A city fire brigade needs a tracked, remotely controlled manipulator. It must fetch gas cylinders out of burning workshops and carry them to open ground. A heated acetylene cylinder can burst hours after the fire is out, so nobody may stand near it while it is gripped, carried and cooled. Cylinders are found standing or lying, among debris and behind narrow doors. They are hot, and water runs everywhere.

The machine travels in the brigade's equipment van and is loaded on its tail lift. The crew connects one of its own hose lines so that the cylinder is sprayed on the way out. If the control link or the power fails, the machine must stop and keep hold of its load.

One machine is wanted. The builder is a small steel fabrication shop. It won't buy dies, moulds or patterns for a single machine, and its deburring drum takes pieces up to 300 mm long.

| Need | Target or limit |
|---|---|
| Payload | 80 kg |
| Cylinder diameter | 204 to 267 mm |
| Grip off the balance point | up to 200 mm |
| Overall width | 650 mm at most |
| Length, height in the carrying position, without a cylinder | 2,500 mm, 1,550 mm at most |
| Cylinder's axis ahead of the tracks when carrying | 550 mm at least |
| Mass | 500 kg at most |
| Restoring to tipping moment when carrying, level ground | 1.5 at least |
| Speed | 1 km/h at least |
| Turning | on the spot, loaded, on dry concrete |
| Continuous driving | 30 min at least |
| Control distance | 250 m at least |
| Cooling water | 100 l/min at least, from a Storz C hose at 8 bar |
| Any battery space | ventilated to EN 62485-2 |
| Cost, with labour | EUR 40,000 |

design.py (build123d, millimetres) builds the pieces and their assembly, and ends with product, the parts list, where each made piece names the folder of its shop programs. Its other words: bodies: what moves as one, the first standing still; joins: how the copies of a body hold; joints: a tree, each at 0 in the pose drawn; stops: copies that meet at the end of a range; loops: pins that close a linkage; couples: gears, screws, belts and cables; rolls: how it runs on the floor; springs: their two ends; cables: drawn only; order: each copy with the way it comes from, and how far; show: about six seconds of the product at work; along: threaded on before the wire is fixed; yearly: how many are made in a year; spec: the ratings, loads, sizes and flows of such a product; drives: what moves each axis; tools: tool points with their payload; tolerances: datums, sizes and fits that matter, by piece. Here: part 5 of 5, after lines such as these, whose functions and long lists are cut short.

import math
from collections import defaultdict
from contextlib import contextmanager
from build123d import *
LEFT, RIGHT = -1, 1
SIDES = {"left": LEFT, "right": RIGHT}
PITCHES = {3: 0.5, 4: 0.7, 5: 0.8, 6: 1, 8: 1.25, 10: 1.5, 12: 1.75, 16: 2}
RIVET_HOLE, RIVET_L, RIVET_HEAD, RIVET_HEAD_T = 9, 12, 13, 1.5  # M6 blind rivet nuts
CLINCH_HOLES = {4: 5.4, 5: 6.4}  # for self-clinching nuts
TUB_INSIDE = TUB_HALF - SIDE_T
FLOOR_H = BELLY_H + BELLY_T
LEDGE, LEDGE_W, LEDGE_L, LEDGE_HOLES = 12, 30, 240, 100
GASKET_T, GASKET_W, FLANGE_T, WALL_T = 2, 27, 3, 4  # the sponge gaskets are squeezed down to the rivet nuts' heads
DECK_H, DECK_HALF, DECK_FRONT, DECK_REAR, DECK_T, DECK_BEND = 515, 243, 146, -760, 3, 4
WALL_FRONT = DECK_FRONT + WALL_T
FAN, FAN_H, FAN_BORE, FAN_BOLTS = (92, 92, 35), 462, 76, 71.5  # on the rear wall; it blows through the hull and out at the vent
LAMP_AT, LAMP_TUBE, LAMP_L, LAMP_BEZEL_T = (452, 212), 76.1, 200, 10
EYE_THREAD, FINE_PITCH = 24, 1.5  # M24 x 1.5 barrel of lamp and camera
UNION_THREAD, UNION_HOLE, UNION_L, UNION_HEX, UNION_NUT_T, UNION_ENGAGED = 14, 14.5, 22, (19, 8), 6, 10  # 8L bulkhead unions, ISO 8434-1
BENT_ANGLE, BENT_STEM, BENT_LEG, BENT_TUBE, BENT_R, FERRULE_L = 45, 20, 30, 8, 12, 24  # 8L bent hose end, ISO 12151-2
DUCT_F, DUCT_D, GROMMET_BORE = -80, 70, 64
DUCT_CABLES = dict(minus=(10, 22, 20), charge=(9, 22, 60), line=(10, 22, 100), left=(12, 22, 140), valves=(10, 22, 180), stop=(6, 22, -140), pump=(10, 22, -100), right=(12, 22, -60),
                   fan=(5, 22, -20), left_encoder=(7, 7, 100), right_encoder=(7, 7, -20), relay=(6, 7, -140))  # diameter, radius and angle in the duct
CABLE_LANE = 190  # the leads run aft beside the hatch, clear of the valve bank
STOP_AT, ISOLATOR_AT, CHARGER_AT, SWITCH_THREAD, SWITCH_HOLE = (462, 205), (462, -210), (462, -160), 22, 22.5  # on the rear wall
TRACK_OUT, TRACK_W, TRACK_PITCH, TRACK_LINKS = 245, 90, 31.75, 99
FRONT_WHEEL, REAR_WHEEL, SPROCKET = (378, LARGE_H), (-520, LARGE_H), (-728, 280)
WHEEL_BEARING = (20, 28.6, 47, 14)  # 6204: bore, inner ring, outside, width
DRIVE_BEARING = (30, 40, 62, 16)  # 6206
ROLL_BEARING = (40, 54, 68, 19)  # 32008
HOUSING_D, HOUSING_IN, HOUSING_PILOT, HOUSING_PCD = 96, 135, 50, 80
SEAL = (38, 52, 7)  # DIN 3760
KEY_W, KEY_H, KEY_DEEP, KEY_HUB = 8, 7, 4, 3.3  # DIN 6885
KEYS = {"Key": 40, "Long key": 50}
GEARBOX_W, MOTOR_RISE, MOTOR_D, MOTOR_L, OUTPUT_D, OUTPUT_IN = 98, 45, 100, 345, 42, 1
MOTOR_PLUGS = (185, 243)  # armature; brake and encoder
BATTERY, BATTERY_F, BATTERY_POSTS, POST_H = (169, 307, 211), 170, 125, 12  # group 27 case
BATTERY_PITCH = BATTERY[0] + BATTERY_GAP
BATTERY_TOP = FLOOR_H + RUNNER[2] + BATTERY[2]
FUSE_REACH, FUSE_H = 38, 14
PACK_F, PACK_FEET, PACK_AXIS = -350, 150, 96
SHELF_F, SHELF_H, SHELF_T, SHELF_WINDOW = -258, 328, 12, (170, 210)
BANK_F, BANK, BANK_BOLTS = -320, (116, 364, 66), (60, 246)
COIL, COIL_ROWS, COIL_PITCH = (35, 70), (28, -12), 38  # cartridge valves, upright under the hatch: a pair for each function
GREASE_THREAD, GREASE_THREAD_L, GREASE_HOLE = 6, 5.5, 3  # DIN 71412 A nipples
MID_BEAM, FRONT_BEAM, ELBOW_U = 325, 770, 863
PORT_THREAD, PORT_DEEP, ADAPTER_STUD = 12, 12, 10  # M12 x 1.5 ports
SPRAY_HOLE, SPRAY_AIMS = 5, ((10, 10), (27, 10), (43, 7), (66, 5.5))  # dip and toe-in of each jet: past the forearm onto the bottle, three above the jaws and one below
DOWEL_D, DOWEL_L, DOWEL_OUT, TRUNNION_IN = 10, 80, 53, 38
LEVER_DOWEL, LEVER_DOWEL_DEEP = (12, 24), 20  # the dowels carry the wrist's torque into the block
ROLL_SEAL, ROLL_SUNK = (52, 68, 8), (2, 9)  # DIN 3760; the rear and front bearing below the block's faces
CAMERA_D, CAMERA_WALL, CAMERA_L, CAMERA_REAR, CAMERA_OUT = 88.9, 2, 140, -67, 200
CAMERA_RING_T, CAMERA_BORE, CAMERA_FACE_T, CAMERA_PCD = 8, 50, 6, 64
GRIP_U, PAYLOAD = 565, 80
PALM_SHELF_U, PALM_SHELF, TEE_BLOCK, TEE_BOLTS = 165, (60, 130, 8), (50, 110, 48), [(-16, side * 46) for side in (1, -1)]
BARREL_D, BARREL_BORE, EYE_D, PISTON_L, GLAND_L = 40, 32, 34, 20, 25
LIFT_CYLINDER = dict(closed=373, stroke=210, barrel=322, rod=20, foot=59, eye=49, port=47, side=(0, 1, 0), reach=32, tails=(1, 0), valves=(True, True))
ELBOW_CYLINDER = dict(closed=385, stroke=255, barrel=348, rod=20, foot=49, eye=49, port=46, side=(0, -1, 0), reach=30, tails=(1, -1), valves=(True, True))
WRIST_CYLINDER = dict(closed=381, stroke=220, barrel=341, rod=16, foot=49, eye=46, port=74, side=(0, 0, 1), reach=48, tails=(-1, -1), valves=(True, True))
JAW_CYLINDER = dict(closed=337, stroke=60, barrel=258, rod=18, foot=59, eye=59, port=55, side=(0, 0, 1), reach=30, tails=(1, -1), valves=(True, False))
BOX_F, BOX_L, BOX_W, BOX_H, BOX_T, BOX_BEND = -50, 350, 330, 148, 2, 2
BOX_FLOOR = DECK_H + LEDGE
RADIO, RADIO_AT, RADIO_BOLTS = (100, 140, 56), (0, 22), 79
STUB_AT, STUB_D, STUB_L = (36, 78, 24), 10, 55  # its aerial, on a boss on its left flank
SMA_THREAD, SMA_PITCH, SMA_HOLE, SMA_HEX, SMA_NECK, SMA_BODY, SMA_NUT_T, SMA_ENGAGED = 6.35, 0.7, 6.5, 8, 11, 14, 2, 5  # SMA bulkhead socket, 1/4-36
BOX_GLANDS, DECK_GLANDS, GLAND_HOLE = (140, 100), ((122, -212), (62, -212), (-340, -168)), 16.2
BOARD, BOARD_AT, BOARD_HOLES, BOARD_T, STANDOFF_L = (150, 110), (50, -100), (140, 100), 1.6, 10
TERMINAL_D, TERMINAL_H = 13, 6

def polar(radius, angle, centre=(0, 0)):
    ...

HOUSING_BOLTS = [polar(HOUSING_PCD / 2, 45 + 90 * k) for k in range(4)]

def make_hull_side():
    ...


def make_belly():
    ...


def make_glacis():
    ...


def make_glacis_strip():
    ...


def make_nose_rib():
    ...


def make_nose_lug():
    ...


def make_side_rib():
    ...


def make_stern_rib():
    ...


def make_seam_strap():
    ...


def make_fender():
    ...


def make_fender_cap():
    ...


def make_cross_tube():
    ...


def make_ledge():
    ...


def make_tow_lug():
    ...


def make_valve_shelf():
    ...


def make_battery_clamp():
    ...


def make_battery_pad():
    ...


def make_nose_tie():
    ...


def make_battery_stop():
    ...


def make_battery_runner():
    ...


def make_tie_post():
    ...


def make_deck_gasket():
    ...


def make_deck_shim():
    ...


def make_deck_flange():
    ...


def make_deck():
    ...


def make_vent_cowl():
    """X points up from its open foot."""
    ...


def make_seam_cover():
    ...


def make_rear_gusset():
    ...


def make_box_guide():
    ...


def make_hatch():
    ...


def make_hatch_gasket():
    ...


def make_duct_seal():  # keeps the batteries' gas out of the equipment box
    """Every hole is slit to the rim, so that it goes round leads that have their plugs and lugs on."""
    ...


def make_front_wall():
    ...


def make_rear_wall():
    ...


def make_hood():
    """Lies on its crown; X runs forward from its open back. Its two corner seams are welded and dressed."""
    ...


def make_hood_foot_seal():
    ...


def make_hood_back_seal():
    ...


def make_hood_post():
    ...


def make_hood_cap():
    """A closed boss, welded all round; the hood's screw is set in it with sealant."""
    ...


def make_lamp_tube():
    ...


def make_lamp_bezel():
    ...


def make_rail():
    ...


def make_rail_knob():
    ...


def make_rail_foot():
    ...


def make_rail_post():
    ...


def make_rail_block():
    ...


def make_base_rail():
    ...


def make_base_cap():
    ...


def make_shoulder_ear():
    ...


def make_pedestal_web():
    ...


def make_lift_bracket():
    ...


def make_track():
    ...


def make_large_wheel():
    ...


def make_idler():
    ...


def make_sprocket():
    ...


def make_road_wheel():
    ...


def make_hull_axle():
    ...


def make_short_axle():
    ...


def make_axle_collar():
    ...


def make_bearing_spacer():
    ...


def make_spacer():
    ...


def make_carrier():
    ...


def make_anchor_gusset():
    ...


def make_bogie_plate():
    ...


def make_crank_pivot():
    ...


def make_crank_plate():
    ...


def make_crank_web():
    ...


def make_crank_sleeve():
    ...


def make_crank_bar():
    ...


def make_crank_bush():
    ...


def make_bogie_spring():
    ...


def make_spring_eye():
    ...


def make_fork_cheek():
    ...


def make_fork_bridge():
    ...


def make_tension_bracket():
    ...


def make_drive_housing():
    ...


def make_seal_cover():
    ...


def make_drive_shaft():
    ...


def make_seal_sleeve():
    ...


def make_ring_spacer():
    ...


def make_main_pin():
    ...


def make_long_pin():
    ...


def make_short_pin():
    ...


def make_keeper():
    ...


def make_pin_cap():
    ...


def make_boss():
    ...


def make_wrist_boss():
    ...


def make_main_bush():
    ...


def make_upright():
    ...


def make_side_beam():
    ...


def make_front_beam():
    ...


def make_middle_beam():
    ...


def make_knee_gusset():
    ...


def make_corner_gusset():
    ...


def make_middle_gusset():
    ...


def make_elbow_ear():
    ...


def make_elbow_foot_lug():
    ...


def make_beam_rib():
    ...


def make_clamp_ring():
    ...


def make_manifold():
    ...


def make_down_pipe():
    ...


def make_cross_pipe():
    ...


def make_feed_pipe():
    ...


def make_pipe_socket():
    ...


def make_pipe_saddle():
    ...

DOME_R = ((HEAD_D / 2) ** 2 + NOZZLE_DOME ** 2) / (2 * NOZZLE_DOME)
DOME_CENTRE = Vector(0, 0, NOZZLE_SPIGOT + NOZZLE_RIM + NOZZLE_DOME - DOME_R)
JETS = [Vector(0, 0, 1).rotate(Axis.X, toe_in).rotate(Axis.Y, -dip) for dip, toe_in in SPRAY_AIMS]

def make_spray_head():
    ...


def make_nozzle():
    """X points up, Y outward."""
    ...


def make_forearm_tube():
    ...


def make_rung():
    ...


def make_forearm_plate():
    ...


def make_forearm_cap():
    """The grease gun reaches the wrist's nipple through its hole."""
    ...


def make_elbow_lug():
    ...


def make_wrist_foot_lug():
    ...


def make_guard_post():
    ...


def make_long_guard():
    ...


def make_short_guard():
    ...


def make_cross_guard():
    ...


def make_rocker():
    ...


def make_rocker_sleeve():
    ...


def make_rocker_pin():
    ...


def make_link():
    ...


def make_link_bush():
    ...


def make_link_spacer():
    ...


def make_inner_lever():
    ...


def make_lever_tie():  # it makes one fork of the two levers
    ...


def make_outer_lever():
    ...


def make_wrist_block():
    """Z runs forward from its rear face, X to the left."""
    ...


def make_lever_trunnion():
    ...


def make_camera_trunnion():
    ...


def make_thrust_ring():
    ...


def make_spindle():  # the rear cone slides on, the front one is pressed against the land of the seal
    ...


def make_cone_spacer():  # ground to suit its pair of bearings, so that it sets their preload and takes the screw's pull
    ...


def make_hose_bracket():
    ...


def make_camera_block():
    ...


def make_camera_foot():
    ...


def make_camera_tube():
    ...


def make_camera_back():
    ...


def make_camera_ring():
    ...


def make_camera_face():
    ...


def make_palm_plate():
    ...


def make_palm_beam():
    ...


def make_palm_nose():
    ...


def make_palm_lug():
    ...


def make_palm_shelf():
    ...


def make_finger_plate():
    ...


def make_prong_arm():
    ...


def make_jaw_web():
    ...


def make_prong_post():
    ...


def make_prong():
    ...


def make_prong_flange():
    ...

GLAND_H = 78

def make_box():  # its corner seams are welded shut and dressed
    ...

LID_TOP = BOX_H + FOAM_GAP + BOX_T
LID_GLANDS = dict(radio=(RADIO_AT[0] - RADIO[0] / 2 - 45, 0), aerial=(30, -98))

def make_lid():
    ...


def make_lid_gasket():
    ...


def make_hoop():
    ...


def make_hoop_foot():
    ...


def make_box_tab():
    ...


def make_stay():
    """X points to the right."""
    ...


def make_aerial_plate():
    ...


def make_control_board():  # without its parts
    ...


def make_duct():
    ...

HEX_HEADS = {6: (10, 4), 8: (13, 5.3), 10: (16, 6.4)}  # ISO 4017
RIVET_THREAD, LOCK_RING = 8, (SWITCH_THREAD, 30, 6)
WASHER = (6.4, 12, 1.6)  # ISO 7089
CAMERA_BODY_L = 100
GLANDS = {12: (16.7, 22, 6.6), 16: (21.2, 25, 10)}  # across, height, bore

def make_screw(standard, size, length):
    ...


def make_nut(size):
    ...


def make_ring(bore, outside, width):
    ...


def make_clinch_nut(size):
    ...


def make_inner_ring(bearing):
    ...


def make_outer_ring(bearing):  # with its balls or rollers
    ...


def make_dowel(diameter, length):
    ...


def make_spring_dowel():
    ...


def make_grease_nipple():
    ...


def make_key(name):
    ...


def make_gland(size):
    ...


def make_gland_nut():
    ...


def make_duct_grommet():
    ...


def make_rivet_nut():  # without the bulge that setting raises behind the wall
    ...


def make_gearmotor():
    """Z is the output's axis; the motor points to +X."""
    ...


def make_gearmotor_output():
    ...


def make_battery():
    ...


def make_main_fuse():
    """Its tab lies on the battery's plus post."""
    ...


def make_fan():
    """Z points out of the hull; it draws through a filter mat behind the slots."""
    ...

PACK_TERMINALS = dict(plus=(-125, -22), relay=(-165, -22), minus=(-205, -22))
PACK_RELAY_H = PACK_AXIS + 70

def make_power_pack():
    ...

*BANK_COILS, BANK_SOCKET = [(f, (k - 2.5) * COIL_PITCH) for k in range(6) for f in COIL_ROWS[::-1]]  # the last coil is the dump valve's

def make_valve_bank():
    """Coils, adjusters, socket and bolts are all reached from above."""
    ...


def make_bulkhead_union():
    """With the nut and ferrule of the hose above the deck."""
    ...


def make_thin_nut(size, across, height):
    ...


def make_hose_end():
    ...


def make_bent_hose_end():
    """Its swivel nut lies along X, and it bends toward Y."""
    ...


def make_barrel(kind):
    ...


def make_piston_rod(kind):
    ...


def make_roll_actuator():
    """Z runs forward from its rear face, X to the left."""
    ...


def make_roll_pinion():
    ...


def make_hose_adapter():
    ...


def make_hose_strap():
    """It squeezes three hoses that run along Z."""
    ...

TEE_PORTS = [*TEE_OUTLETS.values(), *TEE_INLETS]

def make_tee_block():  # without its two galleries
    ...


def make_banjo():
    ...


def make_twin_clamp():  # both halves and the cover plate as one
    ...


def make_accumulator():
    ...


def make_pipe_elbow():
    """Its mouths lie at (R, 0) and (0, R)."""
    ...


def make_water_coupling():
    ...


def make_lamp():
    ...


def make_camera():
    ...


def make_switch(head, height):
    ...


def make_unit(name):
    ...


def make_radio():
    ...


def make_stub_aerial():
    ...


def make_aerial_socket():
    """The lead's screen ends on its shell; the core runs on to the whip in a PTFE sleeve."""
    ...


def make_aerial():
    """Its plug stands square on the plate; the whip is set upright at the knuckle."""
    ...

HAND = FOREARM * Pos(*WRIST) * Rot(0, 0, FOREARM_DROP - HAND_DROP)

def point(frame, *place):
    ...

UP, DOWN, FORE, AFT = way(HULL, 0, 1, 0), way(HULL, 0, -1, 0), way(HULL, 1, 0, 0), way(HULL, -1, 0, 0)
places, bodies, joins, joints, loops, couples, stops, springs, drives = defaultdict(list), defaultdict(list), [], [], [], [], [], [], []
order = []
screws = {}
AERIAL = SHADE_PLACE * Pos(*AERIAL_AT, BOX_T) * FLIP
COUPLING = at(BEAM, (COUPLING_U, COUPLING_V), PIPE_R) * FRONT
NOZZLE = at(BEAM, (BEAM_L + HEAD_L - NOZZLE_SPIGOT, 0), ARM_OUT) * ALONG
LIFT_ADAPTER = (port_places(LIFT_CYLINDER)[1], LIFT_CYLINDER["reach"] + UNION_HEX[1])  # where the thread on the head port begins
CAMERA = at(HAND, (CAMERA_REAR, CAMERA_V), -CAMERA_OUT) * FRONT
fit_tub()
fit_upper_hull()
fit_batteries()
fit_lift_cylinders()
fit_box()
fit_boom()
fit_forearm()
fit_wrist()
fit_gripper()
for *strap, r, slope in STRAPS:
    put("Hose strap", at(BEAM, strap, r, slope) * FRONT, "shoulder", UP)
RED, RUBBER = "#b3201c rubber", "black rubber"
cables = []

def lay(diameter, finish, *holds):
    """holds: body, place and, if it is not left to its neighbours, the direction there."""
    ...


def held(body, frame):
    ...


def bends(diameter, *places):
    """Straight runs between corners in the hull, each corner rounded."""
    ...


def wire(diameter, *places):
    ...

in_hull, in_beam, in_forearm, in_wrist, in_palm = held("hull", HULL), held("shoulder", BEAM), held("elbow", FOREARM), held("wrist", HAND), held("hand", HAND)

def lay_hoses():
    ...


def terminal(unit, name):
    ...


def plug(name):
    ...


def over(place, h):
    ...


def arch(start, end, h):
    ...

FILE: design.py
def ducted(name, start, top, layer, r, *onward):
    """Out of the box, down through the duct's seal to a layer under the deck, across to a lane, and on."""
    diameter, radius, angle = DUCT_CABLES[name]
    f, left = polar(radius, angle, (DUCT_F, 0))
    wire(diameter, *arch(start, (f, layer, -left), BOX_FLOOR + top), *[(f, layer, r)] * bool(r), *onward)


def outside(k):
    """Through a gland of the box, and down through one of the deck."""
    f, h, r = BOX_F + BOX_GLANDS[k], BOX_FLOOR + GLAND_H, DECK_GLANDS[k][1]
    return (f, h, -BOX_W / 2 + 40), (f, h, r - 4), (DECK_GLANDS[k][0], h - 42, r), (DECK_GLANDS[k][0], 480, r)


def lay_wires():
    controller, contactor, fuses = [lambda name, unit=unit: terminal(unit, name) for unit in ("Motor controller", "Contactor", "Fuse block")]
    post = lambda end, side: (BATTERY_F + end * BATTERY_PITCH / 2, BATTERY_TOP + POST_H + HEX_HEADS[8][1], side * BATTERY_POSTS)
    pump = lambda name: (PACK_F + PACK_TERMINALS[name][0], FLOOR_H + LEDGE + PACK_RELAY_H + TERMINAL_H, -PACK_TERMINALS[name][1])
    down = lambda end, h: (over(end, h), end)
    switch = lambda spot, aside=0: [(f, spot[0], spot[1] + aside) for f in (-660, DECK_REAR - WALL_T + 45)]
    wire(10, *arch(post(1, LEFT), post(-1, LEFT), 360))
    fused = (post(1, RIGHT)[0] - FUSE_REACH, BATTERY_TOP + POST_H + FUSE_H + TERMINAL_H, BATTERY_POSTS)
    wire(10, fused, over(fused, 385), (100, 385, 60), (20, 457, -222), (-600, 457, -222), *switch(ISOLATOR_AT, -6))
    ducted("line", contactor("line"), 135, 457, -204, (-600, 457, -204), *switch(ISOLATOR_AT, 6))
    ducted("minus", controller("minus"), 104, 465, 0, (-30, 465, 55), (-30, 190, 55), (-30, 190, BATTERY_POSTS), (-30, 360, BATTERY_POSTS), *down(post(-1, RIGHT), 360))
    wire(10, *arch(contactor("load"), controller("plus"), BOX_FLOOR + 115))
    ducted("pump", contactor("pump"), 122, 441, CABLE_LANE, (-486, 441, CABLE_LANE), *down(pump("plus"), 441))
    f, _, r = post(-1, RIGHT)
    h, wall = BATTERY_TOP + POST_H / 2, TUB_INSIDE - 14
    wire(10, (f, h, r + 9), (f, h, wall), (-22, h, wall), (-22, 190, wall), (-90, 190, wall), (-90, 295, wall), (-630, 295, wall), (-630, 425, wall - 7), *down(pump("minus"), 425))
    for label, side, layer in (("left", LEFT, 440), ("right", RIGHT, 458)):
        armature, encoder = [(SPROCKET[0] + x, SPROCKET[1] + MOTOR_RISE + MOTOR_D / 2 + 4, side * (HOUSING_IN - GEARBOX_W / 2)) for x in MOTOR_PLUGS]
        ducted(label, controller(label), 108, layer, side * CABLE_LANE, (armature[0], layer, side * CABLE_LANE), *down(armature, layer))
        ducted(f"{label}_encoder", controller(f"{label}_encoder"), 130, 420, side * CABLE_LANE, (encoder[0], 420, side * CABLE_LANE), *down(encoder, 420))
    socket = (BANK_F + BANK_SOCKET[0] + COIL[0] / 2, SHELF_H + SHELF_T + BANK[2] + COIL[1] - 15, -BANK_SOCKET[1])
    ducted("valves", plug("valves"), 96, socket[1], 0, (-160, socket[1], 0), (-240, *socket[1:]), socket)
    ducted("relay", plug("pump"), 80, 430, 208, (-533, 430, 208), *down(pump("relay"), 430))
    ducted("stop", plug("stop"), 66, 476, STOP_AT[1], (-600, 476, STOP_AT[1]), *switch(STOP_AT))
    ducted("charge", fuses("charge"), 80, 474, -CABLE_LANE, (-600, 474, -CABLE_LANE), *switch(CHARGER_AT))
    ducted("fan", fuses("fan"), 62, 490, 225, (-728, 490, 225), (-728, 490, 40), (-728, FAN_H, 0), (DECK_REAR - WALL_T, FAN_H, 0))
    for diameter, start, end, top in ((6, contactor("line"), fuses("line"), 100), (6, controller("minus"), fuses("minus"), 88),
                                      (6, fuses("board"), plug("supply"), 143), (4, contactor("coil"), plug("contactor"), 140),
                                      (4, controller("signal"), plug("drives"), 100), (4, terminal("Converter", "line"), plug("converter"), 54),
                                      (4, terminal("Converter", "load"), terminal("Video transmitter", "line"), 58)):
        wire(diameter, *arch(start, end, BOX_FLOOR + top))
    above = lambda name, h: (BOX_F + LID_GLANDS[name][0], BOX_FLOOR + LID_TOP + h, -LID_GLANDS[name][1])
    lid, wall = above("radio", 50), BOX_F + RADIO_AT[0] - RADIO[0] / 2
    wire(6, *arch(plug("radio"), lid, BOX_FLOOR + 126)[:3], over(lid, lid[1] + 25), (lid[0], lid[1] + 25, -60), (lid[0], lid[1] - 20, -60), (wall, lid[1] - 20, -60))
    lay(5, RUBBER, *bends(5, *arch(terminal("Video transmitter", "aerial"), above("aerial", 28), BOX_FLOOR + 104)), held("hull", AERIAL)(0, 0, -SMA_BODY, to=(0, 0, 1)))
    lamp = (WALL_FRONT + LAMP_L + LAMP_BEZEL_T - 50, *LAMP_AT)
    wire(6, plug("lamp"), over(plug("lamp"), BOX_FLOOR + GLAND_H), (outside(0)[0][0], BOX_FLOOR + GLAND_H, 0), *outside(0)[1:], (DECK_GLANDS[0][0], 480, 60), (90, LAMP_AT[0], 120), (90, *LAMP_AT), lamp)

    start, (f, r) = terminal("Video transmitter", "camera"), DECK_GLANDS[2]
    inside = bends(6, start, over(start, BOX_FLOOR + 116), (outside(1)[0][0], BOX_FLOOR + 116, -60), *outside(1), (f, 480, DECK_GLANDS[1][1]), (f, 480, r), (f, DECK_H + 30, r))
    black_ends = next(k for k, (_, place, _) in enumerate(inside) if place[2] < DECK_H - 10)
    slack = [in_forearm(u, v, -73, to=to) for u, v, to in ((255, 30, (0, -1, 0)), (255, -15, (0, -1, 0)), (285, -45, (1, 0, 0)), (315, -15, (0, 1, 0)), (315, 35, (0, 1, 0)))]
    lay(6, RUBBER, *inside[:black_ends + 1])
    on_boom = in_beam(MID_BEAM - 40, 52, -180, to=(1, 0, 0))
    lay(6, "#a9a69c rubber", *inside[black_ends:], in_hull(-400, 586, -140), in_hull(-530, 606, -124), in_hull(-612, 715, -152), in_hull(-535, 790, -164), in_hull(-415, 868, -176),
        in_beam(200, -50, -183), in_beam(236, 25, -183), on_boom)
    lay(6, RED, on_boom, in_beam(MID_BEAM + 45, 52, -180, to=(1, 0, 0)),
        in_beam(560, 100, -175), in_beam(760, 88, -160), in_forearm(50, 72, -140), in_forearm(145, 85, -95), in_forearm(215, 62, -73), *slack,
        in_forearm(345, 68, -73, to=(1, 0.2, 0)), in_forearm(415, 100, -100), in_wrist(-140, 118, -180), *[held("wrist", CAMERA)(0, 0, z, to=(0, 0, 1)) for z in (-WALL_T - GLANDS[12][1], CAMERA_L + CAMERA_RING_T - CAMERA_BODY_L)])


# Rails: 24 V, 175 A from two 12 V 100 Ah batteries in series, through the main fuse on the plus post and the isolator (25 mm2) to the contactor;
#   24 V, 130 A behind the contactor for the drives and the pump. A link of 6 mm2, under 200 long, feeds the fuse block from ahead of the contactor:
#   board 10 A (2 x 1.5 mm2; its own 3 A fuse covers its small plugs), fan 1 A, charging 30 A (2 x 4 mm2);
#   12 V, 3 A from the converter for the video transmitter and the camera; 5 V, 0.5 A on the board for its controller, the radio and the pressure sensor.
# Track motors (2 x 40 A): motor controller, 2 x 10 mm2 each; their brakes and encoders: the same controller, a 6-core each.
# Pump motor (50 A): its start relay, 2 x 25 mm2; relay coil and pressure sensor: control board, 5-core.
# Ten valve coils, five at a time, and the dump valve's (0.8 A each): control board, behind its valve relay, 14-core. Lamp (0.4 A): control board, 2-core.
# Stop circuit: the button (2-core) and the radio's safety contacts (6-core, with its supply and data) lie in series with the coils of the contactor and the valve relay.
#   The contacts open on the sender's stop button and on loss of the link. Behind the coils lie two transistors in series, the controller's and a watchdog's;
#   the controller reads the relay back and tries each at the start. When any of the four opens, tracks, pump and all coils go dead.
# Camera: video transmitter, coaxial cable with supply cores. Aerial: 50 ohm coaxial lead to an insulated socket; only its screen meets the plate, which is the ground plane.
# Charging socket and fan (0.1 A): fuse block, 2-core each. Both lie behind the isolator, so the batteries can only be charged while the fan runs.
# Oil, 140 bar: pack, valve bank, the lift cylinders directly, all others through the distributor on the boom; the wrist's push is relieved at 110 bar.
#   Counterbalance valves in the ports of the arm's cylinders and the roll actuator hold the load if a hose fails.
#   The accumulator has a line of its own, between a charging check valve and the jaws' seat valves, so it stays charged while the jaws open.
#   Shutting them draws 0.09 l and leaves 125 bar; the pump makes that good in 2 s, and the closing valve stays on to keep the grip tight.
#   A pilot check in each jaw cylinder's closing port holds the grip if a hose fails, or when the valve relay drops and the dump valve bleeds the accumulator.
#   Its relief valve lets warmed oil over to the opening line, which rests open to the tank, at 155 bar; its release screw frees the jaw by hand.
# Water, 8 bar: coupling, welded pipe and spray head; it is shut at the hydrant.
lay_hoses()
lay_wires()


# ---------------------------------------------------------------- pieces

GREY, BLACK, ZINC = "#8f9496 paint", "#161616 paint", "zinc steel"
S235, S355 = "mild steel S235", "structural steel S355"

MADE = [
    (S235, GREY, "Nose tie, Hood post, Rail foot, Belly, Glacis, Glacis strip, Nose rib, Nose lug, Side rib, Stern rib, Seam strap, Fender, Fender cap, Cross tube, Ledge, Tow lug, Battery clamp, Battery stop, Battery runner, Tie post, Duct, "
                 "Deck flange, Deck, Front wall, Rear wall, Hood, Hood cap, Lamp tube, Lamp bezel, Rail, Rail knob, Rail post, Base cap, Pedestal web, Carrier, Anchor gusset, "
                 "Crank bar, Crank web, Spring eye, Fork cheek, Fork bridge, Corner gusset, Middle gusset, Beam rib, Clamp ring, Down pipe, Cross pipe, Feed pipe, Pipe saddle, Spray head, Nozzle, Guard post, "
                 "Long guard, Short guard, Cross guard, Link spacer, Camera foot, Palm shelf, Hoop foot, Box tab, Vent cowl, Deck shim, Seam cover, Rear gusset, Box guide, Rail block, Pipe socket, Forearm plate, Forearm cap"),
    (S355, GREY, "Hull side, Hoop, Base rail, Shoulder ear, Lift bracket, Hull axle, Spacer, Bogie plate, Crank pivot, Crank plate, Crank sleeve, Tension bracket, Drive housing, Boss, Wrist boss, Upright, "
                 "Side beam, Front beam, Middle beam, Knee gusset, Elbow ear, Elbow foot lug, Forearm tube, Rung, Elbow lug, Wrist foot lug, Rocker, Link, Inner lever, Outer lever, Lever tie, "
                 "Palm plate, Palm beam, Palm nose, Palm lug, Finger plate, Prong arm, Jaw web, Prong post, Prong, Prong flange"),
    (S235, "#b4b9bf paint", "Camera tube, Camera back, Camera ring"),
    ("steel DC01", BLACK, "Box, Lid, Aerial plate"),
    (S235, BLACK, "Stay"),
    (S355, ZINC, "Keeper"),
    ("steel C45", "steel", "Cone spacer, Ring spacer"),
    ("steel C45", ZINC, "Short axle, Axle collar, Bearing spacer, Seal cover, Pin cap, Thrust ring"),
    ("steel C45", "#5a4a3c paint", "Sprocket"),
    ("alloy steel 42CrMo4", "steel", "Main pin, Long pin, Short pin, Rocker pin, Rocker sleeve, Seal sleeve, Drive shaft, Spindle, Lever trunnion, Camera trunnion"),
    ("aluminium 6061-T6", "#85877c paint", "Large wheel, Idler, Road wheel"),
    ("aluminium 6061-T6", "aluminium", "Wrist block, Valve shelf, Hose bracket"),
    ("aluminium 6061-T6", "#55595c paint", "Manifold"),
    ("aluminium 6061-T6", GREY, "Hatch"),
    ("phosphor bronze", "bronze", "Main bush, Crank bush, Link bush"),
    ("spring steel", "blackened steel", "Bogie spring"),
    ("phenolic laminate", "#6b4420 plastic", "Camera face, Camera block"),
    ("rubber CR", "black rubber", "Duct seal"),
    ("foam", "dark grey rubber", "Deck gasket, Hatch gasket, Lid gasket, Hood foot seal, Hood back seal, Battery pad"),
    ("FR4", "green plastic", "Control board"),
]
pieces = {name: {"folder": name.lower().replace(" ", "_"), "material": material, "finish": finish} for material, finish, names in MADE for name in names.split(", ")}
pieces.update({name: {"bought": f"{standard} M{size}x{length}"} for name, (standard, size, length) in screws.items()})


def bought(what, finish, grams, material="steel", threads=()):
    return {"bought": what, "finish": finish, "material": material, "grams": grams, **({"threads": list(threads)} if threads else {})}


def thread(male, size, pitch, start, end):
    return {"male": male, "d": size, "pitch": pitch, "from": start, "to": end}


for label, kind, grams in (("Lift", LIFT_CYLINDER, 2150), ("Elbow", ELBOW_CYLINDER, 2200), ("Wrist", WRIST_CYLINDER, 2150), ("Jaw", JAW_CYLINDER, 1850)):
    valves = "a counterbalance valve in each port" if all(kind["valves"]) else "a pilot check with 155 bar thermal relief and hand release in the foot port"
    what = f"double-acting hydraulic cylinder {BARREL_BORE}/{kind['rod']} x {kind['stroke']}, 160 bar, FKM seals, bronze-bushed eyes, G1/4 adapters, {valves}"
    pieces[f"{label} cylinder barrel"], pieces[f"{label} cylinder rod"] = bought(what, GREY, grams), bought(what, "chrome", 1000)
pieces["Lift cylinder barrel"]["threads"] = [thread(True, UNION_THREAD, FINE_PITCH, *[(LIFT_ADAPTER[0], LIFT_ADAPTER[1] + along, 0) for along in (0, UNION_ENGAGED)])]
GEARMOTOR = "geared DC motor 24 V 800 W 3000 rpm, helical-bevel 60:1, hollow shaft 30, with spring-applied brake and encoder"
ROLL_ACTUATOR = "hydraulic rack-and-pinion rotary actuator, 180 degrees, 300 N m at 140 bar, sealed hollow shaft 30, a counterbalance valve in each port"
SWITCH_NECK = [thread(True, SWITCH_THREAD, FINE_PITCH, (0, 0, 0), (0, 0, -45))]
SMA_PLUG = [thread(False, SMA_THREAD, SMA_PITCH, (0, 0, 0), (0, 0, SMA_ENGAGED))]
pieces.update({
    "Gland nut": {"bought": "ISO4035 M16x1.5"}, "Nut M6": {"bought": "ISO7040 M6"}, "Nut M16": {"bought": "ISO4032 M16"}, "Dowel": bought(f"slotted spring pin ISO 8752 {DOWEL_D} x {DOWEL_L}", "steel", 30),
    "Lever dowel": {"bought": f"ISO2338 {LEVER_DOWEL[0]}x{LEVER_DOWEL[1]}"},
    "Washer M6": {"bought": "ISO7089 M6"}, **{f"Clinch nut M{size}": {"bought": f"CLINCH M{size}"} for size in CLINCH_HOLES},
    "Standoff": {"bought": f"STANDOFF M3x{STANDOFF_L}"}, "Gland M16": {"bought": "GLAND M16"}, "Gland M12": {"bought": "GLAND M12"},
    **{f"{ring} ring 6204": {"bought": "BEARING 6204"} for ring in ("Inner", "Outer")},  # 2RS
    "Inner ring 6206": bought("ball bearing 6206-2RS", "steel", 65), "Outer ring 6206": bought("ball bearing 6206-2RS", "steel", 135),
    "Inner ring 32008": bought("taper roller bearing 32008 X", "steel", 170), "Outer ring 32008": bought("taper roller bearing 32008 X", "steel", 110),
    "Rivet nut": bought("blind rivet nut M6, flat head", ZINC, 5, threads=[thread(False, 6, PITCHES[6], (0, 0, RIVET_THREAD - RIVET_L), (0, 0, -RIVET_L))]),
    "Lock ring": bought("lock ring M22 x 1.5 for panel switches", "black plastic", 3, "PA6", [thread(False, SWITCH_THREAD, FINE_PITCH, (0, 0, 0), (0, 0, LOCK_RING[2]))]),
    **{name: bought(f"parallel key DIN 6885 A {KEY_W} x {KEY_H} x {length}", "steel", round(0.42 * length)) for name, length in KEYS.items()},
    "Grease nipple": bought("grease nipple DIN 71412 A M6 x 1", ZINC, 3, threads=[thread(True, GREASE_THREAD, PITCHES[6], (0, 0, 0), (0, 0, -GREASE_THREAD_L))]),
    "Shaft seal": bought("lip seal DIN 3760 38 x 52 x 7", "black rubber", 12, "rubber NBR"),
    "Roll seal": bought("lip seal DIN 3760 AS 52 x 68 x 8, FKM, with dust lip", "black rubber", 22, "rubber FKM"),
    "Track": bought(f"rubber track belt with steel cross bars, {TRACK_W} x {TRACK_PITCH} x {TRACK_LINKS} links, closed by a hinge pin", "#2b2825 rubber", 9700, "rubber NR"),  # made to length by a belt maker
    "Gearmotor": bought(GEARMOTOR, "#3c4a58 paint", 15500, threads=[thread(False, 8, PITCHES[8], (*spot, 0), (*spot, GEARBOX_W)) for spot in HOUSING_BOLTS]),
    "Gearmotor output": bought(GEARMOTOR, "steel", 500),
    "Battery": bought("sealed lead-acid battery 12 V 100 Ah, with M8 terminals and two handles", "dark grey plastic", 29000, "ABS",
                      [thread(False, 8, PITCHES[8], (0, y, BATTERY[2] + POST_H), (0, y, BATTERY[2] - 4)) for y in (BATTERY_POSTS, -BATTERY_POSTS)]),
    "Power pack": bought("hydraulic power pack 24 V 1 kW, 3 l/min, 140 bar relief, filter, 6 l tank with fluid and long filler neck, start relay, pressure sensor", "#3c4a58 paint", 19100),
    "Valve bank": bought("cartridge valve block: five pairs of 3/2 solenoid seat valves 24 V 19 W, at rest open to tank, with throttle and port relief valves; "
                         "accumulator port with charging check and normally open dump valve 24 V 19 W; coils wired to one socket", "aluminium", 13500, "aluminium"),
    "Bulkhead union": bought("bulkhead union 8L, M14 x 1.5, with sealing washer, and one hose's swivel nut and ferrule", ZINC, 85,
                             threads=[thread(True, UNION_THREAD, FINE_PITCH, (0, 0, 0), (0, 0, -UNION_L))]),
    "Union nut": bought("bulkhead lock nut M14 x 1.5", ZINC, 8, threads=[thread(False, UNION_THREAD, FINE_PITCH, (0, 0, 0), (0, 0, UNION_NUT_T))]),
    "Hose end": bought("hose end 8L: swivel nut M14 x 1.5 and ferrule", ZINC, 35, threads=[thread(False, UNION_THREAD, FINE_PITCH, (0, 0, 0), (0, 0, UNION_ENGAGED))]),
    "Bent hose end": bought(f"hose end 8L, {BENT_ANGLE} degrees: swivel nut M14 x 1.5 and ferrule", ZINC, 45, threads=[thread(False, UNION_THREAD, FINE_PITCH, (0, 0, 0), (UNION_ENGAGED, 0, 0))]),
    "Hose adapter": bought("straight stud adapter M12 x 1.5 to 8L with seal, swivel nut and ferrule", ZINC, 50, threads=[thread(True, PORT_THREAD, FINE_PITCH, (0, 0, 0), (0, 0, -ADAPTER_STUD))]),
    "Hose strap": bought("worm-drive hose clamp, 16 wide", "stainless steel", 30, "stainless steel 304"),
    "Tee block": bought("hydraulic distributor block, two galleries of three ports M12 x 1.5", "#1c1c1c paint", 650, "aluminium",
                        [thread(False, PORT_THREAD, FINE_PITCH, (x, y, TEE_BLOCK[2]), (x, y, TEE_BLOCK[2] - PORT_DEEP)) for x, y, _ in TEE_PORTS]),
    "Banjo": bought("banjo hose end, 20 degrees, with hollow bolt M12 x 1.5 and seals", ZINC, 75, threads=[thread(True, PORT_THREAD, FINE_PITCH, (0, 0, 0), (0, 0, -ADAPTER_STUD))]),
    "Twin clamp": bought("twin hose clamp DIN 3015-3 for two 13 mm hoses, with cover plate", "black plastic", 60, "PA6"),
    "Accumulator": bought("hydraulic accumulator 1.5 l, 160 bar, precharged to 100 bar, with relief valve in its port", "#a9adb5 paint", 5100),
    "Roll actuator": bought(ROLL_ACTUATOR, GREY, 4450), "Roll pinion": bought(ROLL_ACTUATOR, "steel", 500),
    "Pipe elbow": bought("weld elbow 1 1/4 inch, 90 degrees", GREY, 330),
    "Water coupling": bought("Storz C coupling on a 1 1/4 inch weld nipple", GREY, 860),
    "Lamp": bought("LED lamp 24 V 10 W, M24 x 1.5 barrel", "#23272b paint", 90, "aluminium", [thread(True, EYE_THREAD, FINE_PITCH, (0, 0, 0), (0, 0, -50))]),
    "Camera": bought("video camera 12 V 3 W, M24 x 1.5 lens barrel", "#23272b paint", 220, "aluminium", [thread(True, EYE_THREAD, FINE_PITCH, (0, 0, 0), (0, 0, 10))]),
    "Stop button": bought("emergency stop switch, 22 mm, 24 V 6 A, two contacts", "#c0281e plastic", 80, "PA6", SWITCH_NECK),
    "Isolator": bought("battery isolator switch 24 V 200 A, 22 mm", "black plastic", 180, "PA6", SWITCH_NECK),
    "Charging socket": bought("charging socket 24 V 30 A with cap, 22 mm", "black plastic", 60, "PA6", SWITCH_NECK),
    "Duct grommet": bought(f"rubber sleeve grommet for a {DUCT_D} mm hole", "black rubber", 15, "rubber EPDM"),
    "Motor controller": bought("two-channel DC motor controller 24 V 2 x 80 A with encoder inputs and brake outputs", "#2d4f86 paint", 700, "aluminium"),
    "Contactor": bought("main contactor 24 V 200 A with coil economiser", "black plastic", 450, "PA6"),
    "Main fuse": bought("battery terminal fuse 175 A in a covered holder", "black plastic", 120, "PA6"),
    "Fuse block": bought("four-way blade fuse block 24 V with minus bar and cover; fuses 30 A, 10 A, 1 A", "black plastic", 130, "PA6"),
    "Fan": bought("brushless filter fan 24 V 2 W, 80 mm, 25 m3/h, IP55", "#8f9496 plastic", 190, "PA6"),
    "Converter": bought("DC converter 24 V to 12 V 3 A", "aluminium", 120, "aluminium"),
    "Video transmitter": bought("video transmitter 12 V 5 W", "aluminium", 90, "aluminium"),
    "Radio": bought("industrial radio control receiver 5 V 1 W, 300 m, IP65, with two monitored stop relays in series, 24 V 4 A, that open on stop or loss of the link",
                    "#d6d3c6 plastic", 450, "ABS", [thread(True, SMA_THREAD, SMA_PITCH, STUB_AT, (*STUB_AT[:2], STUB_AT[2] + SMA_ENGAGED))]),
    "Stub aerial": bought("sheathed stub aerial, 50 ohm, with SMA plug", "black plastic", 8, "PA6", SMA_PLUG),
    "Aerial": bought("sheathed whip aerial, 50 ohm, with knuckle and SMA plug", "black plastic", 12, "PA6", SMA_PLUG),
    "Aerial socket": bought("SMA coaxial bulkhead socket, 50 ohm, centre contact insulated in PTFE, for RG58", "brass", 5, "brass", [thread(True, SMA_THREAD, SMA_PITCH, (0, 0, 0), (0, 0, SMA_NECK))]),
    "Socket nut": bought("panel nut 1/4-36 for an SMA socket", "brass", 0.4, "brass", [thread(False, SMA_THREAD, SMA_PITCH, (0, 0, 0), (0, 0, SMA_NUT_T))]),
})

if __name__ == "__main__":
    def copies(name, piece):
        return [place * piece for place in places[name]]

    assembly = Compound(children=[
        *copies("Belly", make_belly()),  # Belly
        *copies("Hull side", make_hull_side()),  # Hull side
        *copies("Nose tie", make_nose_tie()),  # Nose tie
        *copies("Battery stop", make_battery_stop()),  # Battery stop
        *copies("Battery runner", make_battery_runner()),  # Battery runner
        *copies("Ledge", make_ledge()),  # Ledge
        *copies("Fender", make_fender()),  # Fender
        *copies("Deck shim", make_deck_shim()),  # Deck shim
        *copies("Fender cap", make_fender_cap()),  # Fender cap
        *copies("Cross tube", make_cross_tube()),  # Cross tube
        *copies("Glacis", make_glacis()),  # Glacis
        *copies("Nose rib", make_nose_rib()),  # Nose rib
        *copies("Nose lug", make_nose_lug()),  # Nose lug
        *copies("Side rib", make_side_rib()),  # Side rib
        *copies("Stern rib", make_stern_rib()),  # Stern rib
        *copies("Tow lug", make_tow_lug()),  # Tow lug
        *copies("Drive housing", make_drive_housing()),  # Drive housing
        *copies("Hull axle", make_hull_axle()),  # Hull axle
        *copies("Spacer", make_spacer()),  # Spacer
        *copies("Spring eye", make_spring_eye()),  # Spring eye
        *copies("Anchor gusset", make_anchor_gusset()),  # Anchor gusset
        *copies("Bogie plate", make_bogie_plate()),  # Bogie plate
        *copies("Crank pivot", make_crank_pivot()),  # Crank pivot
        *copies("Tension bracket", make_tension_bracket()),  # Tension bracket
        *copies("Glacis strip", make_glacis_strip()),  # Glacis strip
        *copies("Button screw M6x16", make_screw("ISO7380", 6, 16)),  # Button screw M6x16
        *copies("Button screw M6x12", make_screw("ISO7380", 6, 12)),  # Button screw M6x12
        *copies("Nut M6", make_nut(6)),  # Nut M6
        *copies("Rivet nut", make_rivet_nut()),  # Rivet nut
        *copies("Power pack", make_power_pack()),  # Power pack
        *copies("Hex bolt M8x16", make_screw("ISO4017", 8, 16)),  # Hex bolt M8x16
        *copies("Gearmotor", make_gearmotor()),  # Gearmotor
        *copies("Gearmotor output", make_gearmotor_output()),  # Gearmotor output
        *copies("Drive shaft", make_drive_shaft()),  # Drive shaft
        *copies("Inner ring 6206", make_inner_ring(DRIVE_BEARING)),  # Inner ring 6206
        *copies("Outer ring 6206", make_outer_ring(DRIVE_BEARING)),  # Outer ring 6206
        *copies("Ring spacer", make_ring_spacer()),  # Ring spacer
        *copies("Key", make_key("Key")),  # Key
        *copies("Long key", make_key("Long key")),  # Long key
        *copies("Seal sleeve", make_seal_sleeve()),  # Seal sleeve
        *copies("Seal cover", make_seal_cover()),  # Seal cover
        *copies("Shaft seal", make_ring(*SEAL)),  # Shaft seal
        *copies("Cap screw M8x100", make_screw("ISO4762", 8, 100)),  # Cap screw M8x100
        *copies("Cap screw M8x80", make_screw("ISO4762", 8, 80)),  # Cap screw M8x80
        *copies("Sprocket", make_sprocket()),  # Sprocket
        *copies("Pin cap", make_pin_cap()),  # Pin cap
        *copies("Countersunk screw M8x20", make_screw("ISO10642", 8, 20)),  # Countersunk screw M8x20
        *copies("Large wheel", make_large_wheel()),  # Large wheel
        *copies("Inner ring 6204", make_inner_ring(WHEEL_BEARING)),  # Inner ring 6204
        *copies("Outer ring 6204", make_outer_ring(WHEEL_BEARING)),  # Outer ring 6204
        *copies("Bearing spacer", make_bearing_spacer()),  # Bearing spacer
        *copies("Axle collar", make_axle_collar()),  # Axle collar
        *copies("Carrier", make_carrier()),  # Carrier
        *copies("Hex bolt M10x25", make_screw("ISO4017", 10, 25)),  # Hex bolt M10x25
        *copies("Hex bolt M8x20", make_screw("ISO4017", 8, 20)),  # Hex bolt M8x20
        *copies("Track", make_track()),  # Track
        *copies("Crank sleeve", make_crank_sleeve()),  # Crank sleeve
        *copies("Crank plate", make_crank_plate()),  # Crank plate
        *copies("Crank web", make_crank_web()),  # Crank web
        *copies("Crank bar", make_crank_bar()),  # Crank bar
        *copies("Crank bush", make_crank_bush()),  # Crank bush
        *copies("Grease nipple", make_grease_nipple()),  # Grease nipple
        *copies("Road wheel", make_road_wheel()),  # Road wheel
        *copies("Short axle", make_short_axle()),  # Short axle
        *copies("Bogie spring", make_bogie_spring()),  # Bogie spring
        *copies("Fork bridge", make_fork_bridge()),  # Fork bridge
        *copies("Fork cheek", make_fork_cheek()),  # Fork cheek
        *copies("Stud M16x120", make_screw("ROD", 16, 120)),  # Stud M16x120
        *copies("Nut M16", make_nut(16)),  # Nut M16
        *copies("Idler", make_idler()),  # Idler
        *copies("Valve shelf", make_valve_shelf()),  # Valve shelf
        *copies("Valve bank", make_valve_bank()),  # Valve bank
        *copies("Deck gasket", make_deck_gasket()),  # Deck gasket
        *copies("Deck flange", make_deck_flange()),  # Deck flange
        *copies("Deck", make_deck()),  # Deck
        *copies("Front wall", make_front_wall()),  # Front wall
        *copies("Rear wall", make_rear_wall()),  # Rear wall
        *copies("Vent cowl", make_vent_cowl()),  # Vent cowl
        *copies("Lamp tube", make_lamp_tube()),  # Lamp tube
        *copies("Lamp bezel", make_lamp_bezel()),  # Lamp bezel
        *copies("Base rail", make_base_rail()),  # Base rail
        *copies("Base cap", make_base_cap()),  # Base cap
        *copies("Shoulder ear", make_shoulder_ear()),  # Shoulder ear
        *copies("Pedestal web", make_pedestal_web()),  # Pedestal web
        *copies("Lift bracket", make_lift_bracket()),  # Lift bracket
        *copies("Seam strap", make_seam_strap()),  # Seam strap
        *copies("Rear gusset", make_rear_gusset()),  # Rear gusset
        *copies("Box guide", make_box_guide()),  # Box guide
        *copies("Rail post", make_rail_post()),  # Rail post
        *copies("Rail foot", make_rail_foot()),  # Rail foot
        *copies("Rail", make_rail()),  # Rail
        *copies("Rail knob", make_rail_knob()),  # Rail knob
        *copies("Rail block", make_rail_block()),  # Rail block
        *copies("Duct", make_duct()),  # Duct
        *copies("Hoop foot", make_hoop_foot()),  # Hoop foot
        *copies("Hoop", make_hoop()),  # Hoop
        *copies("Box tab", make_box_tab()),  # Box tab
        *copies("Lamp", make_lamp()),  # Lamp
        *copies("Gland M12", make_gland(12)),  # Gland M12
        *copies("Stop button", make_switch(40, 34)),  # Stop button
        *copies("Lock ring", make_ring(*LOCK_RING)),  # Lock ring
        *copies("Isolator", make_switch(46, 28)),  # Isolator
        *copies("Charging socket", make_switch(34, 22)),  # Charging socket
        *copies("Fan", make_fan()),  # Fan
        *copies("Cap screw M4x40", make_screw("ISO4762", 4, 40)),  # Cap screw M4x40
        *copies("Duct seal", make_duct_seal()),  # Duct seal
        *copies("Bulkhead union", make_bulkhead_union()),  # Bulkhead union
        *copies("Union nut", make_thin_nut(UNION_THREAD, UNION_HEX[0], UNION_NUT_T)),  # Union nut
        *copies("Hose end", make_hose_end()),  # Hose end
        *copies("Hood back seal", make_hood_back_seal()),  # Hood back seal
        *copies("Hood foot seal", make_hood_foot_seal()),  # Hood foot seal
        *copies("Gland M16", make_gland(16)),  # Gland M16
        *copies("Gland nut", make_gland_nut()),  # Gland nut
        *copies("Hex bolt M6x16", make_screw("ISO4017", 6, 16)),  # Hex bolt M6x16
        *copies("Hatch gasket", make_hatch_gasket()),  # Hatch gasket
        *copies("Hatch", make_hatch()),  # Hatch
        *copies("Battery", make_battery()),  # Battery
        *copies("Tie post", make_tie_post()),  # Tie post
        *copies("Stud M8x25", make_screw("ROD", 8, 25)),  # Stud M8x25
        *copies("Battery clamp", make_battery_clamp()),  # Battery clamp
        *copies("Hood post", make_hood_post()),  # Hood post
        *copies("Battery pad", make_battery_pad()),  # Battery pad
        *copies("Main fuse", make_main_fuse()),  # Main fuse
        *copies("Hood", make_hood()),  # Hood
        *copies("Hood cap", make_hood_cap()),  # Hood cap
        *copies("Seam cover", make_seam_cover()),  # Seam cover
        *copies("Countersunk screw M8x30", make_screw("ISO10642", 8, 30)),  # Countersunk screw M8x30
        *copies("Lift cylinder barrel", make_barrel(LIFT_CYLINDER)),  # Lift cylinder barrel
        *copies("Lift cylinder rod", make_piston_rod(LIFT_CYLINDER)),  # Lift cylinder rod
        *copies("Bent hose end", make_bent_hose_end()),  # Bent hose end
        *copies("Long pin", make_long_pin()),  # Long pin
        *copies("Keeper", make_keeper()),  # Keeper
        *copies("Hex bolt M6x10", make_screw("ISO4017", 6, 10)),  # Hex bolt M6x10
        *copies("Box", make_box()),  # Box
        *copies("Clinch nut M4", make_clinch_nut(4)),  # Clinch nut M4
        *copies("Clinch nut M5", make_clinch_nut(5)),  # Clinch nut M5
        *copies("Standoff", make_ring(3, 4.2, STANDOFF_L)),  # Standoff
        *copies("Control board", make_control_board()),  # Control board
        *copies("Cap screw M3x8", make_screw("ISO4762", 3, 8)),  # Cap screw M3x8
        *copies("Motor controller", make_unit("Motor controller")),  # Motor controller
        *copies("Contactor", make_unit("Contactor")),  # Contactor
        *copies("Fuse block", make_unit("Fuse block")),  # Fuse block
        *copies("Converter", make_unit("Converter")),  # Converter
        *copies("Video transmitter", make_unit("Video transmitter")),  # Video transmitter
        *copies("Cap screw M4x8", make_screw("ISO4762", 4, 8)),  # Cap screw M4x8
        *copies("Hex bolt M8x12", make_screw("ISO4017", 8, 12)),  # Hex bolt M8x12
        *copies("Button screw M5x8", make_screw("ISO7380", 5, 8)),  # Button screw M5x8
        *copies("Duct grommet", make_duct_grommet()),  # Duct grommet
        *copies("Lid", make_lid()),  # Lid
        *copies("Lid gasket", make_lid_gasket()),  # Lid gasket
        *copies("Radio", make_radio()),  # Radio
        *copies("Stub aerial", make_stub_aerial()),  # Stub aerial
        *copies("Stay", make_stay()),  # Stay
        *copies("Aerial plate", make_aerial_plate()),  # Aerial plate
        *copies("Aerial socket", make_aerial_socket()),  # Aerial socket
        *copies("Socket nut", make_thin_nut(SMA_THREAD, SMA_HEX, SMA_NUT_T)),  # Socket nut
        *copies("Button screw M5x10", make_screw("ISO7380", 5, 10)),  # Button screw M5x10
        *copies("Aerial", make_aerial()),  # Aerial
        *copies("Middle beam", make_middle_beam()),  # Middle beam
        *copies("Side beam", make_side_beam()),  # Side beam
        *copies("Upright", make_upright()),  # Upright
        *copies("Knee gusset", make_knee_gusset()),  # Knee gusset
        *copies("Boss", make_boss()),  # Boss
        *copies("Front beam", make_front_beam()),  # Front beam
        *copies("Elbow ear", make_elbow_ear()),  # Elbow ear
        *copies("Elbow foot lug", make_elbow_foot_lug()),  # Elbow foot lug
        *copies("Beam rib", make_beam_rib()),  # Beam rib
        *copies("Corner gusset", make_corner_gusset()),  # Corner gusset
        *copies("Middle gusset", make_middle_gusset()),  # Middle gusset
        *copies("Clamp ring", make_clamp_ring()),  # Clamp ring
        *copies("Spray head", make_spray_head()),  # Spray head
        *copies("Nozzle", make_nozzle()),  # Nozzle
        *copies("Down pipe", make_down_pipe()),  # Down pipe
        *copies("Pipe elbow", make_pipe_elbow()),  # Pipe elbow
        *copies("Cross pipe", make_cross_pipe()),  # Cross pipe
        *copies("Pipe socket", make_pipe_socket()),  # Pipe socket
        *copies("Pipe saddle", make_pipe_saddle()),  # Pipe saddle
        *copies("Feed pipe", make_feed_pipe()),  # Feed pipe
        *copies("Water coupling", make_water_coupling()),  # Water coupling
        *copies("Main bush", make_main_bush()),  # Main bush
        *copies("Accumulator", make_accumulator()),  # Accumulator
        *copies("Cap screw M6x30", make_screw("ISO4762", 6, 30)),  # Cap screw M6x30
        *copies("Manifold", make_manifold()),  # Manifold
        *copies("Hose adapter", make_hose_adapter()),  # Hose adapter
        *copies("Main pin", make_main_pin()),  # Main pin
        *copies("Short pin", make_short_pin()),  # Short pin
        *copies("Rung", make_rung()),  # Rung
        *copies("Forearm tube", make_forearm_tube()),  # Forearm tube
        *copies("Wrist boss", make_wrist_boss()),  # Wrist boss
        *copies("Elbow lug", make_elbow_lug()),  # Elbow lug
        *copies("Forearm plate", make_forearm_plate()),  # Forearm plate
        *copies("Forearm cap", make_forearm_cap()),  # Forearm cap
        *copies("Wrist foot lug", make_wrist_foot_lug()),  # Wrist foot lug
        *copies("Guard post", make_guard_post()),  # Guard post
        *copies("Long guard", make_long_guard()),  # Long guard
        *copies("Short guard", make_short_guard()),  # Short guard
        *copies("Cross guard", make_cross_guard()),  # Cross guard
        *copies("Elbow cylinder barrel", make_barrel(ELBOW_CYLINDER)),  # Elbow cylinder barrel
        *copies("Elbow cylinder rod", make_piston_rod(ELBOW_CYLINDER)),  # Elbow cylinder rod
        *copies("Rocker sleeve", make_rocker_sleeve()),  # Rocker sleeve
        *copies("Rocker", make_rocker()),  # Rocker
        *copies("Rocker pin", make_rocker_pin()),  # Rocker pin
        *copies("Wrist block", make_wrist_block()),  # Wrist block
        *copies("Inner ring 32008", make_inner_ring(ROLL_BEARING)),  # Inner ring 32008
        *copies("Outer ring 32008", make_outer_ring(ROLL_BEARING)),  # Outer ring 32008
        *copies("Spindle", make_spindle()),  # Spindle
        *copies("Roll seal", make_ring(*ROLL_SEAL)),  # Roll seal
        *copies("Cone spacer", make_cone_spacer()),  # Cone spacer
        *copies("Roll actuator", make_roll_actuator()),  # Roll actuator
        *copies("Roll pinion", make_roll_pinion()),  # Roll pinion
        *copies("Hose bracket", make_hose_bracket()),  # Hose bracket
        *copies("Twin clamp", make_twin_clamp()),  # Twin clamp
        *copies("Hex bolt M8x35", make_screw("ISO4017", 8, 35)),  # Hex bolt M8x35
        *copies("Cap screw M8x70", make_screw("ISO4762", 8, 70)),  # Cap screw M8x70
        *copies("Inner lever", make_inner_lever()),  # Inner lever
        *copies("Lever tie", make_lever_tie()),  # Lever tie
        *copies("Lever dowel", make_dowel(*LEVER_DOWEL)),  # Lever dowel
        *copies("Countersunk screw M6x20", make_screw("ISO10642", 6, 20)),  # Countersunk screw M6x20
        *copies("Thrust ring", make_thrust_ring()),  # Thrust ring
        *copies("Lever trunnion", make_lever_trunnion()),  # Lever trunnion
        *copies("Outer lever", make_outer_lever()),  # Outer lever
        *copies("Camera trunnion", make_camera_trunnion()),  # Camera trunnion
        *copies("Dowel", make_spring_dowel()),  # Dowel
        *copies("Camera tube", make_camera_tube()),  # Camera tube
        *copies("Camera back", make_camera_back()),  # Camera back
        *copies("Camera ring", make_camera_ring()),  # Camera ring
        *copies("Camera foot", make_camera_foot()),  # Camera foot
        *copies("Camera face", make_camera_face()),  # Camera face
        *copies("Camera", make_camera()),  # Camera
        *copies("Button screw M4x12", make_screw("ISO7380", 4, 12)),  # Button screw M4x12
        *copies("Camera block", make_camera_block()),  # Camera block
        *copies("Washer M6", make_ring(*WASHER)),  # Washer M6
        *copies("Cap screw M6x50", make_screw("ISO4762", 6, 50)),  # Cap screw M6x50
        *copies("Link spacer", make_link_spacer()),  # Link spacer
        *copies("Link", make_link()),  # Link
        *copies("Link bush", make_link_bush()),  # Link bush
        *copies("Wrist cylinder barrel", make_barrel(WRIST_CYLINDER)),  # Wrist cylinder barrel
        *copies("Wrist cylinder rod", make_piston_rod(WRIST_CYLINDER)),  # Wrist cylinder rod
        *copies("Palm plate", make_palm_plate()),  # Palm plate
        *copies("Palm beam", make_palm_beam()),  # Palm beam
        *copies("Palm nose", make_palm_nose()),  # Palm nose
        *copies("Palm lug", make_palm_lug()),  # Palm lug
        *copies("Palm shelf", make_palm_shelf()),  # Palm shelf
        *copies("Cap screw M10x25", make_screw("ISO4762", 10, 25)),  # Cap screw M10x25
        *copies("Tee block", make_tee_block()),  # Tee block
        *copies("Banjo", make_banjo()),  # Banjo
        *copies("Cap screw M6x55", make_screw("ISO4762", 6, 55)),  # Cap screw M6x55
        *copies("Jaw web", make_jaw_web()),  # Jaw web
        *copies("Finger plate", make_finger_plate()),  # Finger plate
        *copies("Jaw cylinder barrel", make_barrel(JAW_CYLINDER)),  # Jaw cylinder barrel
        *copies("Jaw cylinder rod", make_piston_rod(JAW_CYLINDER)),  # Jaw cylinder rod
        *copies("Prong post", make_prong_post()),  # Prong post
        *copies("Prong", make_prong()),  # Prong
        *copies("Prong flange", make_prong_flange()),  # Prong flange
        *copies("Prong arm", make_prong_arm()),  # Prong arm
        *copies("Hose strap", make_hose_strap()),  # Hose strap
    ])

LARGE_WHEELS = [f"{label} {end} wheel" for label in SIDES for end in ("front", "rear")]
product = {
    "name": "Tracked fire-service manipulator",
    "yearly": 1,  # a one-off for a fire brigade
    "pieces": pieces,
    "bodies": dict(bodies),
    "joins": joins,
    "joints": joints,  # the ranges use the cylinders' strokes to within a few mm; the arm has no angle sensors, and its operator keeps the hand off the hull
    "loops": loops,
    "couples": couples,
    "stops": stops,
    "springs": springs,
    "drives": drives,
    "rolls": {"along": FORE, "wheels": [[wheel, bodies[wheel][0]] for wheel in LARGE_WHEELS], "driven_by": LARGE_WHEELS[0]},
    "tools": [{"on": "Palm nose-1", "at": point(HAND, GRIP_U, 0, 0), "payload_kg": PAYLOAD}],
    "cables": cables,
    "tolerances": {"together": [["Wrist block", "Inner lever"]]},  # their dowel holes are reamed in one pass
    "order": order,
    "show": [
        {"move": {"left sprocket": -360, "right sprocket": -360}, "seconds": 1.2, "steady": True},
        {"move": {"left jaw": 20, "right jaw": 20}, "seconds": 0.8},
        {"move": {"shoulder": 32, "wrist": -32}, "seconds": 1.4},
        {"move": {"elbow": 20, "wrist": -52, "hand": 90}, "seconds": 1.4},
        {"move": {"shoulder": 0, "elbow": 0, "wrist": 0, "hand": 0}, "seconds": 1.4},
        {"move": {"left jaw": 0, "right jaw": 0}, "seconds": 0.6},
    ],
    "spec": {"grams": 380000, "volts": 24,
             "flows": [{"of": "water", "bar": 8, "in": point(COUPLING, 0, 0, 5), "out": point(NOZZLE, *(DOME_CENTRE + JETS[0] * (DOME_R - 3))), "bore": SPRAY_HOLE - 1}]},
}
